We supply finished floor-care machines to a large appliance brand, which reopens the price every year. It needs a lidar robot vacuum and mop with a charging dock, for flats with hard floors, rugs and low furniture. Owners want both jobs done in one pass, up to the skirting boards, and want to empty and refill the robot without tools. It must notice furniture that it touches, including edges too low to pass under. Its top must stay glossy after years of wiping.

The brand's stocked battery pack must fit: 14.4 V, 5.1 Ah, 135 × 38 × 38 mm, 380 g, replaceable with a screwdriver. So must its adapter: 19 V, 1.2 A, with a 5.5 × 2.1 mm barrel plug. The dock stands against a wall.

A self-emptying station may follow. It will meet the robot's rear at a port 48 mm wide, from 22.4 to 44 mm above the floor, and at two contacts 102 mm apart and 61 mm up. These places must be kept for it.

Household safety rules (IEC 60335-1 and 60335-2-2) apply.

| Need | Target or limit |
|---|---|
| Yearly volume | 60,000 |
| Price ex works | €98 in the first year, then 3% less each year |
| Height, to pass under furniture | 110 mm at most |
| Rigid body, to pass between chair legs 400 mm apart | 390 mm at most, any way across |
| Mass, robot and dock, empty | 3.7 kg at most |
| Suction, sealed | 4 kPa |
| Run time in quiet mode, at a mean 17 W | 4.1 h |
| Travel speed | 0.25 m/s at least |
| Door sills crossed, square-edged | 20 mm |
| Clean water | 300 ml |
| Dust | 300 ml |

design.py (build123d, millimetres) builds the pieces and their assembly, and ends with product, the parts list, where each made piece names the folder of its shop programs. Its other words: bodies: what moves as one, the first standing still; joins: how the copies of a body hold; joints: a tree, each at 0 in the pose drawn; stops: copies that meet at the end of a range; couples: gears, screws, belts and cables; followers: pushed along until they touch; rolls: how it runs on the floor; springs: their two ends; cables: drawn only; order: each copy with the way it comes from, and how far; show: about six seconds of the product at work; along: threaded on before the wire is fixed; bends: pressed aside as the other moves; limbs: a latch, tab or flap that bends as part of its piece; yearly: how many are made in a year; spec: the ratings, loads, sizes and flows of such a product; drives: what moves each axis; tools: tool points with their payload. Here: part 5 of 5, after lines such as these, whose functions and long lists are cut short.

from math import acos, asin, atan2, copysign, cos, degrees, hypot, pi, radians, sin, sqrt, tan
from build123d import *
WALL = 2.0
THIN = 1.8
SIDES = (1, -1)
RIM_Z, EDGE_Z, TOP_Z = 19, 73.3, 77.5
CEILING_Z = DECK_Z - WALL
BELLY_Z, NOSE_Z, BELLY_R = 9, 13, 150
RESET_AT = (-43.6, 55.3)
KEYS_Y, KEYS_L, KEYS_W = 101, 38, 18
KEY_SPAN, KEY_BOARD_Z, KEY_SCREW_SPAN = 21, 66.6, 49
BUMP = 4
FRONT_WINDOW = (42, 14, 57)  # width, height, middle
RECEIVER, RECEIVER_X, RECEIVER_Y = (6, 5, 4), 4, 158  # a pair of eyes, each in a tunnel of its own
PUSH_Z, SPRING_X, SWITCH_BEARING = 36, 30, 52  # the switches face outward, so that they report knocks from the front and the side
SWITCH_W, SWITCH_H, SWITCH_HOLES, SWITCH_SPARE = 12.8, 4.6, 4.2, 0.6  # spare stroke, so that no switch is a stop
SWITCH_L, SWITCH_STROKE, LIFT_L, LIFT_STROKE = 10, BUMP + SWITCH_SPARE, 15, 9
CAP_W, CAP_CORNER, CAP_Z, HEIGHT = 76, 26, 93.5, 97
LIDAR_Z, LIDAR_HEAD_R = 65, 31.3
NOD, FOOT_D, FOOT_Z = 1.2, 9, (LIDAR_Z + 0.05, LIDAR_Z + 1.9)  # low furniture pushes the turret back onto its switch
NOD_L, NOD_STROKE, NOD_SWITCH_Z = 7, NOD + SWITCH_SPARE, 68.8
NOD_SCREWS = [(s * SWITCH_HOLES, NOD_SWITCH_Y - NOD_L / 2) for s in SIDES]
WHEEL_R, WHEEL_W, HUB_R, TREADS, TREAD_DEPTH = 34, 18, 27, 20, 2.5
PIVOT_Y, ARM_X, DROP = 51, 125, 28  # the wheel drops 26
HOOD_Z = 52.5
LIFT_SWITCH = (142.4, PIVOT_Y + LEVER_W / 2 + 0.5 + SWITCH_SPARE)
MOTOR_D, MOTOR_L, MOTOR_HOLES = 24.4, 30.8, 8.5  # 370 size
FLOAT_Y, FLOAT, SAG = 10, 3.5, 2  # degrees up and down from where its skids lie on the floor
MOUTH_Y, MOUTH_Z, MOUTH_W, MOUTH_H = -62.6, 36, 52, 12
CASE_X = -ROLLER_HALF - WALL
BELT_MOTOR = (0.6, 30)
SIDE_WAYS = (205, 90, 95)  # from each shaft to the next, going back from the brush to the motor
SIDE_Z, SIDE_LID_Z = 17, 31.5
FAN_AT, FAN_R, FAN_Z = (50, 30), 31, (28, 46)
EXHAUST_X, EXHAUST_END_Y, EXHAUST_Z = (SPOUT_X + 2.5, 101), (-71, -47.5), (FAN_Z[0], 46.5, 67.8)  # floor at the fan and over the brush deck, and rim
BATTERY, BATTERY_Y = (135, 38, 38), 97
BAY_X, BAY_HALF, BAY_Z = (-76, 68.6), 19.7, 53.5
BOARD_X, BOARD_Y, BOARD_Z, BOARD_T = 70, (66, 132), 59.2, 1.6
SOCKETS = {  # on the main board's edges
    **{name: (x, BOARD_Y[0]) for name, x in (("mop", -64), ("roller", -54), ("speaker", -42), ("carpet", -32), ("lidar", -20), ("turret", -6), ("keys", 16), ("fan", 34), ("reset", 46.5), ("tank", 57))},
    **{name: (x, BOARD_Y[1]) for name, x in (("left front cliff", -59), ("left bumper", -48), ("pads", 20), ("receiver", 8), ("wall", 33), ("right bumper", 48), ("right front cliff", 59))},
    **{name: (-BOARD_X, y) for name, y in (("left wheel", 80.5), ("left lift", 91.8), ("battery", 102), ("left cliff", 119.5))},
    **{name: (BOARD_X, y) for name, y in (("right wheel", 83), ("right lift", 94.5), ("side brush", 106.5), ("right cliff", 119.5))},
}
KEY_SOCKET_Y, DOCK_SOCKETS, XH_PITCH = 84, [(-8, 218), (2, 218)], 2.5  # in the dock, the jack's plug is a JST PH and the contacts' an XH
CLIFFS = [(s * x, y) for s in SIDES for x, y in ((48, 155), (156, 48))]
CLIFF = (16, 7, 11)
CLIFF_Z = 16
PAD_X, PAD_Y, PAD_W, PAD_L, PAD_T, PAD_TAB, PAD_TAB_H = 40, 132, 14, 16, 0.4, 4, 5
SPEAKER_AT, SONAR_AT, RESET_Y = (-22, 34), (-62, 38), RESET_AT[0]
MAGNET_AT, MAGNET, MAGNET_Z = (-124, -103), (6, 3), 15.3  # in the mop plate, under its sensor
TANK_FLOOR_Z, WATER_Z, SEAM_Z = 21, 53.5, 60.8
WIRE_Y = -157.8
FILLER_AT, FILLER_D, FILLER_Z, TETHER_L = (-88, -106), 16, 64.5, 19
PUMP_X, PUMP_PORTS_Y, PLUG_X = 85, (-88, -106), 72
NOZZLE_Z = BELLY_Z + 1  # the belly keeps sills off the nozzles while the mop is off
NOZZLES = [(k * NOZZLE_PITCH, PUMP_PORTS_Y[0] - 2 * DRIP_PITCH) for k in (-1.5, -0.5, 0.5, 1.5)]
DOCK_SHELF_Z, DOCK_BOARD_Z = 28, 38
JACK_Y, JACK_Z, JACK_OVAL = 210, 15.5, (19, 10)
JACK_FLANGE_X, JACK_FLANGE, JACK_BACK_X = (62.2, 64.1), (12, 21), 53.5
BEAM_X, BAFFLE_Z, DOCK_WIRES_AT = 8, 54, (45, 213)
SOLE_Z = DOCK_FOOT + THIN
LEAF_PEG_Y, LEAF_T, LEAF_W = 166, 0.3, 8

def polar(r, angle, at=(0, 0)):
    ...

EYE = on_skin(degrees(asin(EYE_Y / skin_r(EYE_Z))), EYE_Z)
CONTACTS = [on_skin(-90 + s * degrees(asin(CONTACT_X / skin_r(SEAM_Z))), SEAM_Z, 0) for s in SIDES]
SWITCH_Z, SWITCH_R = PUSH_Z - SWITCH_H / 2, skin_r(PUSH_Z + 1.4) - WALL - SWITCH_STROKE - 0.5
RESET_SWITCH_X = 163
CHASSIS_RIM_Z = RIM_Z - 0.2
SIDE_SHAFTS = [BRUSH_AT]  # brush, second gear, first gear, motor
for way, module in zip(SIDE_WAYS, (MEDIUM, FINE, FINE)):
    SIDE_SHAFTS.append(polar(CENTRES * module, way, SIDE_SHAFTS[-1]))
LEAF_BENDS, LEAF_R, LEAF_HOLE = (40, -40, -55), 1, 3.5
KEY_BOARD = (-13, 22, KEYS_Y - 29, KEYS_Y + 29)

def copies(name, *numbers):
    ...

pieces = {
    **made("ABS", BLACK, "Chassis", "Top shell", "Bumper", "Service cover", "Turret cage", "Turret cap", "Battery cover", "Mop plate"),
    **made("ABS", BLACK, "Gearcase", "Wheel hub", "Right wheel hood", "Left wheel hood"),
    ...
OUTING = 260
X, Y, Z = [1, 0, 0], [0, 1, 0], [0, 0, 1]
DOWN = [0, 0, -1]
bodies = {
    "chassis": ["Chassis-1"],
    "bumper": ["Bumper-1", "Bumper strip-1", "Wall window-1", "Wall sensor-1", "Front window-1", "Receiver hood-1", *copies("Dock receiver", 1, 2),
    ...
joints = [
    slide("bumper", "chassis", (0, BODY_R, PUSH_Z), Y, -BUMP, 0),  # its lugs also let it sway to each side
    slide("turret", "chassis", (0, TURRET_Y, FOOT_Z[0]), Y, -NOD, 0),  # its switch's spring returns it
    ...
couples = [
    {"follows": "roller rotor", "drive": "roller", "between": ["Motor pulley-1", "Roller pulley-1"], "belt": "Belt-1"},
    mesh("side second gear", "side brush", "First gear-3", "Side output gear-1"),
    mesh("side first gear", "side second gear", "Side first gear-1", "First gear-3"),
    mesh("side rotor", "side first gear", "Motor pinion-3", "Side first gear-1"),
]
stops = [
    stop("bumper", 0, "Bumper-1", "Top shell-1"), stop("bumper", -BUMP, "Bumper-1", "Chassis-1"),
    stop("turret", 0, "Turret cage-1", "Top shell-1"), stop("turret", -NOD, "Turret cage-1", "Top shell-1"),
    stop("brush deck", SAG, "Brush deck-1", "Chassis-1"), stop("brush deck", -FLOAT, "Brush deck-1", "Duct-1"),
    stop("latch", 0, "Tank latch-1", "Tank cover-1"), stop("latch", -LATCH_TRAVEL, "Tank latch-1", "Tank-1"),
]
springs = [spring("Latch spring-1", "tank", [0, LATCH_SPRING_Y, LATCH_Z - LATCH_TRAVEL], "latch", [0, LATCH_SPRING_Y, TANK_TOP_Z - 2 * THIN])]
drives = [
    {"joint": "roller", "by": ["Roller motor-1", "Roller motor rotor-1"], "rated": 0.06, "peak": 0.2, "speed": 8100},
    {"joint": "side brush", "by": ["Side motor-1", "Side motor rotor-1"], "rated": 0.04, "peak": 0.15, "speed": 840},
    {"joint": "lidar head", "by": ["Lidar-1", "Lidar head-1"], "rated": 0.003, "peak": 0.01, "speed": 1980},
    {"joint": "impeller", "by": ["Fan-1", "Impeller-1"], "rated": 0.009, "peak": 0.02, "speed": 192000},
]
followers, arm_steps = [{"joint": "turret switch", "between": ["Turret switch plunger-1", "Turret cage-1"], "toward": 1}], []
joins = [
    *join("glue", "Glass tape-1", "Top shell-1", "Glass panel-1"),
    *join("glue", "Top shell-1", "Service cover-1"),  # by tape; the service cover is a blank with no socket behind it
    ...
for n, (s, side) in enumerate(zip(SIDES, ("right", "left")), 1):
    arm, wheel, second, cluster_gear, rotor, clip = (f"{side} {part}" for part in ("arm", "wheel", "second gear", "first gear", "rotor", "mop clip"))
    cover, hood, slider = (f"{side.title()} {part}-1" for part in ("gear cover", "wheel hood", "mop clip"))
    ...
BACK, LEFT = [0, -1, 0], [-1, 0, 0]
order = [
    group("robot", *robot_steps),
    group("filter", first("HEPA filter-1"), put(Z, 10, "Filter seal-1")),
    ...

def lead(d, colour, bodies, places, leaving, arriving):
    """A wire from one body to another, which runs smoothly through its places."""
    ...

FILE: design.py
def pair(d, colour, bodies, places, leaving, arriving, terminals=None):
    """Two wires side by side, a coloured one and a black one; they part to reach terminals that lie apart."""
    side, sides = Vector(leaving).cross(Vector(Z)) if leaving[2] == 0 else Vector(X), []
    for _, _, way in lead(d, colour, bodies, places, leaving, arriving)["through"]:
        side = (side - Vector(way) * side.dot(Vector(way))).normalized()
        sides.append(side * (d / 2 + 0.05))
    runs = [[tuple(Vector(at) + shift * s) for at, shift in zip(places, sides)] for s in SIDES]
    if terminals:
        runs = [run[:-1] + [terminal] for run, terminal in zip(runs, terminals)]
    return [lead(d, shade, bodies, run, leaving, arriving) for shade, run in zip((colour, "black"), runs)]


def loom(socket, d, colour, places, arriving=DOWN, body="chassis", terminals=None, deep=0):
    """A pair from one of the main board's sockets."""
    x, y = SOCKETS[socket]
    leaving = [x / BOARD_X, 0, 0] if abs(x) == BOARD_X else Y if y == BOARD_Y[1] else BACK
    return pair(d, colour, ("chassis", body), [(x - deep * leaving[0], y - deep * leaving[1], PLUG_Z), *places], leaving, arriving, terminals)


# Rails, all on the main board; the looms are:
#   DOCK  19 V 1.2 A   adapter > jack > dock board (1.6 A fuse; a switch that closes only on the robot's 10k) > dock contacts > charging pads ("pads") > diode
#                      the rear contacts ("tank") have a diode of their own; both feed the BQ24610 charger: 16.8 V, 1.4 A at most, 20 W from the dock, pre-charge, timer, thermistor
#   VBAT  14.4 V 7.5 A battery with its own protection and thermistor ("battery") > 8 A fuse
#   +5V   5 V 3 A      TPS54302 from the battery or the dock; off until the start key or the dock wakes it and the controller holds it
#   +3V3  3.3 V 0.8 A  AMS1117 from +5V: controller, radio, gyro, keys; sensors and encoders through a switch
# Loads and inputs, each with the socket of its cable:
#   wheel motors and their encoders  a DRV8870 bridge each, limited to 1 A; two inputs each   "left wheel", "right wheel"
#   roller motor, 0.85 A, 2.3 peak   AO3400A with shunt, PTC fuse and free-wheeling diode     "roller"
#   side motor, 0.1 A, 0.4 stalled   AO3400A with shunt, PTC fuse and free-wheeling diode     "side brush"
#   fan, 2.8 A                       its own driver on switched VBAT; PWM out, tacho in       "fan"
#   pump, 0.2 A                      AO3400A on +5V; its winding tells that the tank is in    "tank"
#   lidar and its motor, 0.3 A       switched +5V; data in to the radio's processor, PWM out  "lidar"
#   speaker                          PAM8302A                                                 "speaker"
#   cliff, wall and carpet sensors   analogue inputs                                          "... cliff", "wall", "carpet"
#   bumper, turret, lift and reset switches, mop sensor, dock receivers, keys: digital inputs; a key or a lifted wheel stops all drives
# The leads of lidar, turret, keys, receivers and wall sensor lie in loops, so that they are plugged in with the top held 80 up.
PLUG_Z, SENSOR_Z, TAB_Z = BOARD_Z + BOARD_T + 2.2, CLIFF_Z + 1.5 + CLIFF[2], NOSE_Z + PAD_T + PAD_TAB_H
TAB_Y, DOCK_PLUG_Z = PAD_Y + PAD_L / 2 + 1.5 * PAD_T, DOCK_BOARD_Z + BOARD_T
ON_CHASSIS, ON_TANK, ON_DOCK = ((body, body) for body in ("chassis", "tank", "dock"))
BATTERY_LEAD_X = BAY_X[0] + 4.2  # the battery's own lead lies in a loop, so that it is unplugged once it is out of its bay
ROLLER_TAIL = (CASE_X + 39.6, BELT_MOTOR[0], BELT_MOTOR[1] + 9)
SIDE_TAILS = [(*polar(8.5, SIDE_WAYS[2] + s * 90, SIDE_SHAFTS[3]), SIDE_LID_Z + THIN + 20.5) for s in SIDES]
CONTACT_BACKS = [tuple(plane.from_local_coords((-2, 0, -1))) for plane in CONTACTS]
cables = [
    *loom("battery", 1.8, "red", [(-86, 109, 65), (-98, 112, 66), (-103, 104, 66), (-95.5, 97, 66), (-79.5, 96.5, 65), (BATTERY_LEAD_X - 1, BATTERY_Y, BAY_Z + THIN + 1.2)], deep=4),
    *pair(1.8, "red", ON_CHASSIS, [(BATTERY_LEAD_X, BATTERY_Y + y, z) for y, z in ((-3, BAY_Z - 9), (-6.2, 32), *[polar(6.4, a, (0, 25)) for a in range(180, 361, 45)], (6.2, 32))] + [(-BATTERY[0] / 2 - 1.9, BATTERY_Y + 5, 42)], DOWN, Z),
    *loom("fan", 1.6, "red", [(32, 53, FAN_Z[1])], deep=4),
    *loom("roller", 1.3, "red", [(-54, 45, 60), (-47, 14, 57), (-43.5, 0.5, 50), ROLLER_TAIL], body="brush deck", deep=4, terminals=[(ROLLER_TAIL[0], BELT_MOTOR[0] - 1.6, BELT_MOTOR[1] - 8), ROLLER_TAIL]),
    *loom("side brush", 1.1, "red", [(80, 109, 66), (85, 116, 64), SIDE_TAILS[0]], terminals=SIDE_TAILS[::-1]),
    *loom("lidar", 1, "red", [(-19, 56, 56), (-16, 59, 38), (-14, 56, 22), (-13, 43, 22), (-13, 38, 40), (-13, 38, LIDAR_Z - 4)], Z),
    *loom("turret", 1, "white", [(-6, 56, 56), (-5, 53, 36), (-5, 40, 22), (-5, 20, 24), (-7, 4, 44), (-13, -16, 53), (-19, -29, 57), (-16, -36, 65), (-SWITCH_W / 2, NOD_SCREWS[0][1], NOD_SWITCH_Z - SWITCH_H / 2)], X),
    *loom("mop", 1, "blue", [(-70, 45, 62), (-86, 0, 60), (-96, -42, 58), (-111, -58, 52), (-121.5, -69, 46), (-122.3, -88, 40), (*MAGNET_AT, CHASSIS_RIM_Z + WALL + 3)]),
    *loom("speaker", 1, "white", [(-38, 50, 56), (-24, 36, 32), (*SPEAKER_AT, BELLY_Z + WALL + 6.1)]),
    *loom("carpet", 1, "blue", [(-35, 55, 54), (-58, 41, 38), (*SONAR_AT, BELLY_Z + WALL + 12)]),
    *loom("keys", 1, "white", [(14, 56, 56), (13, 61, 38), (11, 58, 22), (9, 45, 22), (9, 41, 38), (14, 47, 53), (23, 55, 64), (32, 64, 69), (33, 77, 69.8), (KEY_BOARD[1], KEY_SOCKET_Y, KEY_BOARD_Z + BOARD_T + 1.4)], LEFT),
    *loom("reset", 1, "white", [(56, 54, 66.5), (90, 52, 66), (126, 60, 63), (148, 59, 63), (156, 36, 64), (156, 0, 64), (158.5, -32, 66), (RESET_SWITCH_X - 3.6, RESET_Y, RESET_AT[1] + 3)]),
    *loom("tank", 1.3, "red", [(62, 45, 62.5), (67, 0, 62.5), (68, -25, 62), (69.5, -50, SEAM_Z), (PLUG_X, -69, SEAM_Z)], BACK),
    *loom("receiver", 1, "blue", [(12, 143, 58), (17, 146, 46), (16, 134, 38), (2, 126, 38), (-14, 131, 39), (-17, 142, 45), (-8, 148, 53), (0, RECEIVER_Y, FRONT_WINDOW[2])], Y, "bumper",
          [(s * RECEIVER_X, RECEIVER_Y, FRONT_WINDOW[2]) for s in SIDES]),
    *loom("wall", 1, "blue", [(44, 143, 61), (75, 139, 59), (112, 114, 56), (141, 87, 52), (156, 58, 52), tuple(EYE.from_local_coords((5, 5, -6.4)))], BACK, "bumper"),
    lead(1.3, "red", ON_CHASSIS, [(SOCKETS["pads"][0] + 1, BOARD_Y[1], PLUG_Z), (28, 138.5, 58), (39.5, 138.5, 42), (PAD_X, TAB_Y, TAB_Z)], Y, DOWN),
    lead(1.3, "black", ON_CHASSIS, [(SOCKETS["pads"][0] - 1, BOARD_Y[1], PLUG_Z), (12, 139, 65), (-8, 137, 61), (-28, 137, 54), (-39.5, 138.5, 38), (-PAD_X, TAB_Y, TAB_Z)], Y, DOWN),
    *pair(1, "red", ON_TANK, [(PLUG_X + 2.5, -81, SEAM_Z), (70.5, -92, SEAM_Z), (PUMP_X - 8, -101, SEAM_Z)], BACK, X),
    lead(1.2, "red", ON_TANK, [(PLUG_X - 1.3, -81, SEAM_Z), (67, -110, 62), (65.5, -144, 62), (61, -155, 61.4), (54, -161.3, SEAM_Z), CONTACT_BACKS[0]], BACK, [-0.8, -0.6, 0]),
    lead(1.2, "black", ON_TANK, [(PLUG_X - 3.8, -81, SEAM_Z), (63.5, -110, 58), (62.5, -144, 58), (56, -156, 58.8), (42, -158.4, 60.2), *[(x, WIRE_Y, 59.8) for x in (24, 14, -14, -24)],
                                 (-38, -160.3, 60.2), (-46, -163.4, SEAM_Z), CONTACT_BACKS[1]], BACK, LEFT),
    *pair(1.3, "red", ON_DOCK, [(JACK_BACK_X, JACK_Y, JACK_Z), (DOCK_WIRES_AT[0], JACK_Y, 25), (44, JACK_Y, 46), (30, 213, 60), (2, 216, 60), (-8, 218, 52), (*DOCK_SOCKETS[0], DOCK_PLUG_Z)], LEFT, DOWN,
          [(DOCK_SOCKETS[0][0] - s, DOCK_SOCKETS[0][1], DOCK_PLUG_Z) for s in SIDES]),
]
for s, side, colour in ((1, "right", "red"), (-1, "left", "black")):
    cables += [
        *loom(f"{side} wheel", 1.3, "red", [(s * 86, 80, 63), (s * 94, 64, 62), (s * 91, 46, 54), (s * (ARM_X - MOTOR_L - 3.6), PIVOT_Y - 9.25, WHEEL_R + 4.5)], body=f"{side} arm"),
        *loom(f"{side} lift", 1, "white", [(s * 100, 92, 61), (s * 130, 92, 60), (s * 142, 84, 56.5), (s * LIFT_SWITCH[0], LIFT_SWITCH[1] + LIFT_L, HOOD_Z + SWITCH_H / 2)], BACK),
        *loom(f"{side} cliff", 1, "blue", [(s * 103, 116, 60), (s * 139, 88, 45), (s * 154, 60, 41), (s * CLIFFS[1][0], CLIFFS[1][1], SENSOR_Z)]),
        *loom(f"{side} front cliff", 1, "blue", [(s * 56, 146, 53), (s * CLIFFS[0][0], CLIFFS[0][1], SENSOR_Z)]),
        *loom(f"{side} bumper", 1, "white", [(s * 54, 140, 65), (s * 82, 137, 64), (s * 110, 114, 51), (*polar(SWITCH_R - 8.3, 90 - s * SWITCH_BEARING), PUSH_Z + SWITCH_H / 2)]),
        lead(1.2, colour, ON_DOCK, [(DOCK_SOCKETS[1][0] - s * XH_PITCH / 2, DOCK_SOCKETS[1][1], DOCK_PLUG_Z), (10, 218.5 + s, 53), (34, 217 + s, 52), (44.5, 216 + s, 42), (DOCK_WIRES_AT[0], 216 + s, 28),
                                    *([(46, 206, 9), (42, 194, 5.5)] if s > 0 else [(42, 208, 14), (20, 203, 10), (-26, 198, 7)]),
                                    (s * PAD_X, 180, 4.2), (s * PAD_X, LEAF_PEG_Y + LEAF_HOLE, SOLE_Z + 0.7)], Z, BACK),
    ]

product = {
    "name": "Lidar robot vacuum and mop with charging dock",
    "yearly": 60000,
    "pieces": pieces,
    "bodies": bodies,
    "joins": joins,
    "joints": joints,
    "stops": stops,
    "couples": couples,
    "followers": followers,
    "springs": springs,
    "drives": drives,
    "tools": [{"on": "Tank-1", "at": [0, -118, 35], "payload_kg": 0.3}],  # a full tank of water
    # The bellows is buttoned into the deck and into the chassis' wall; its two folds bend between them.
    "bends": [[name, "Dock body-1"] for name in (*copies("Tuft", 1, 2), "Riding tuft-1")] + [["Bellows-1", name] for name in ("Chassis-1", "Duct-1", "Tank-1")],
    "rolls": {"along": Y, "wheels": [["right wheel", "Tyre-1"], ["left wheel", "Tyre-2"], ["caster wheel", "Caster wheel-1"]]},
    "limbs": [{"name": name, "of": "Keypad-1", "box": [[-8, KEYS_Y + min(s, 18 * s), KEY_BOARD_Z + BOARD_T + 1], [8, KEYS_Y + max(s, 18 * s), TOP_Z]],
               "at": [0, KEYS_Y + s, CEILING_Z - 0.8], "axis": [-s, 0, 0], "range": [0, 3]} for name, s in zip(("start key", "home key"), SIDES)],
    "cables": cables,
    "order": order,
    "show": [
        {"move": {"lidar head": 720, "impeller": 1080}, "seconds": 1, "steady": True},
        {"move": {"roll": -OUTING, "dock": OUTING, "lidar head": 2160, "impeller": 3240, "roller": -1440, "side brush": 720}, "seconds": 2.2, "steady": True},
        {"move": {"roll": 0, "dock": 0, "lidar head": 3600, "impeller": 5400, "roller": -2880, "side brush": 1440}, "seconds": 2.2, "steady": True},
        {"move": {"bumper": -BUMP, "turret": -NOD, "brush deck": -FLOAT}, "seconds": 0.3},
        {"move": {"bumper": 0, "turret": 0, "brush deck": 0}, "seconds": 0.3},
    ],
    "spec": {"grams": 3300, "size": [None, None, HEIGHT], "volts": 14.4, "watts": 17, "run_hours": 4.1, "flows": [
        {"of": "air", "bar": 0.04, "in": [0, MOUTH_Y + 4, MOUTH_Z], "out": [EXHAUST_X[1], sum(EXHAUST_END_Y) / 2, sum(EXHAUST_Z[1:]) / 2], "open": {"inlet flap": -50}},
        {"of": "water", "bar": 0.1, "in": [*FILLER_AT, WATER_Z], "out": [*NOZZLES[0], NOZZLE_Z + 1]},
    ]},
}
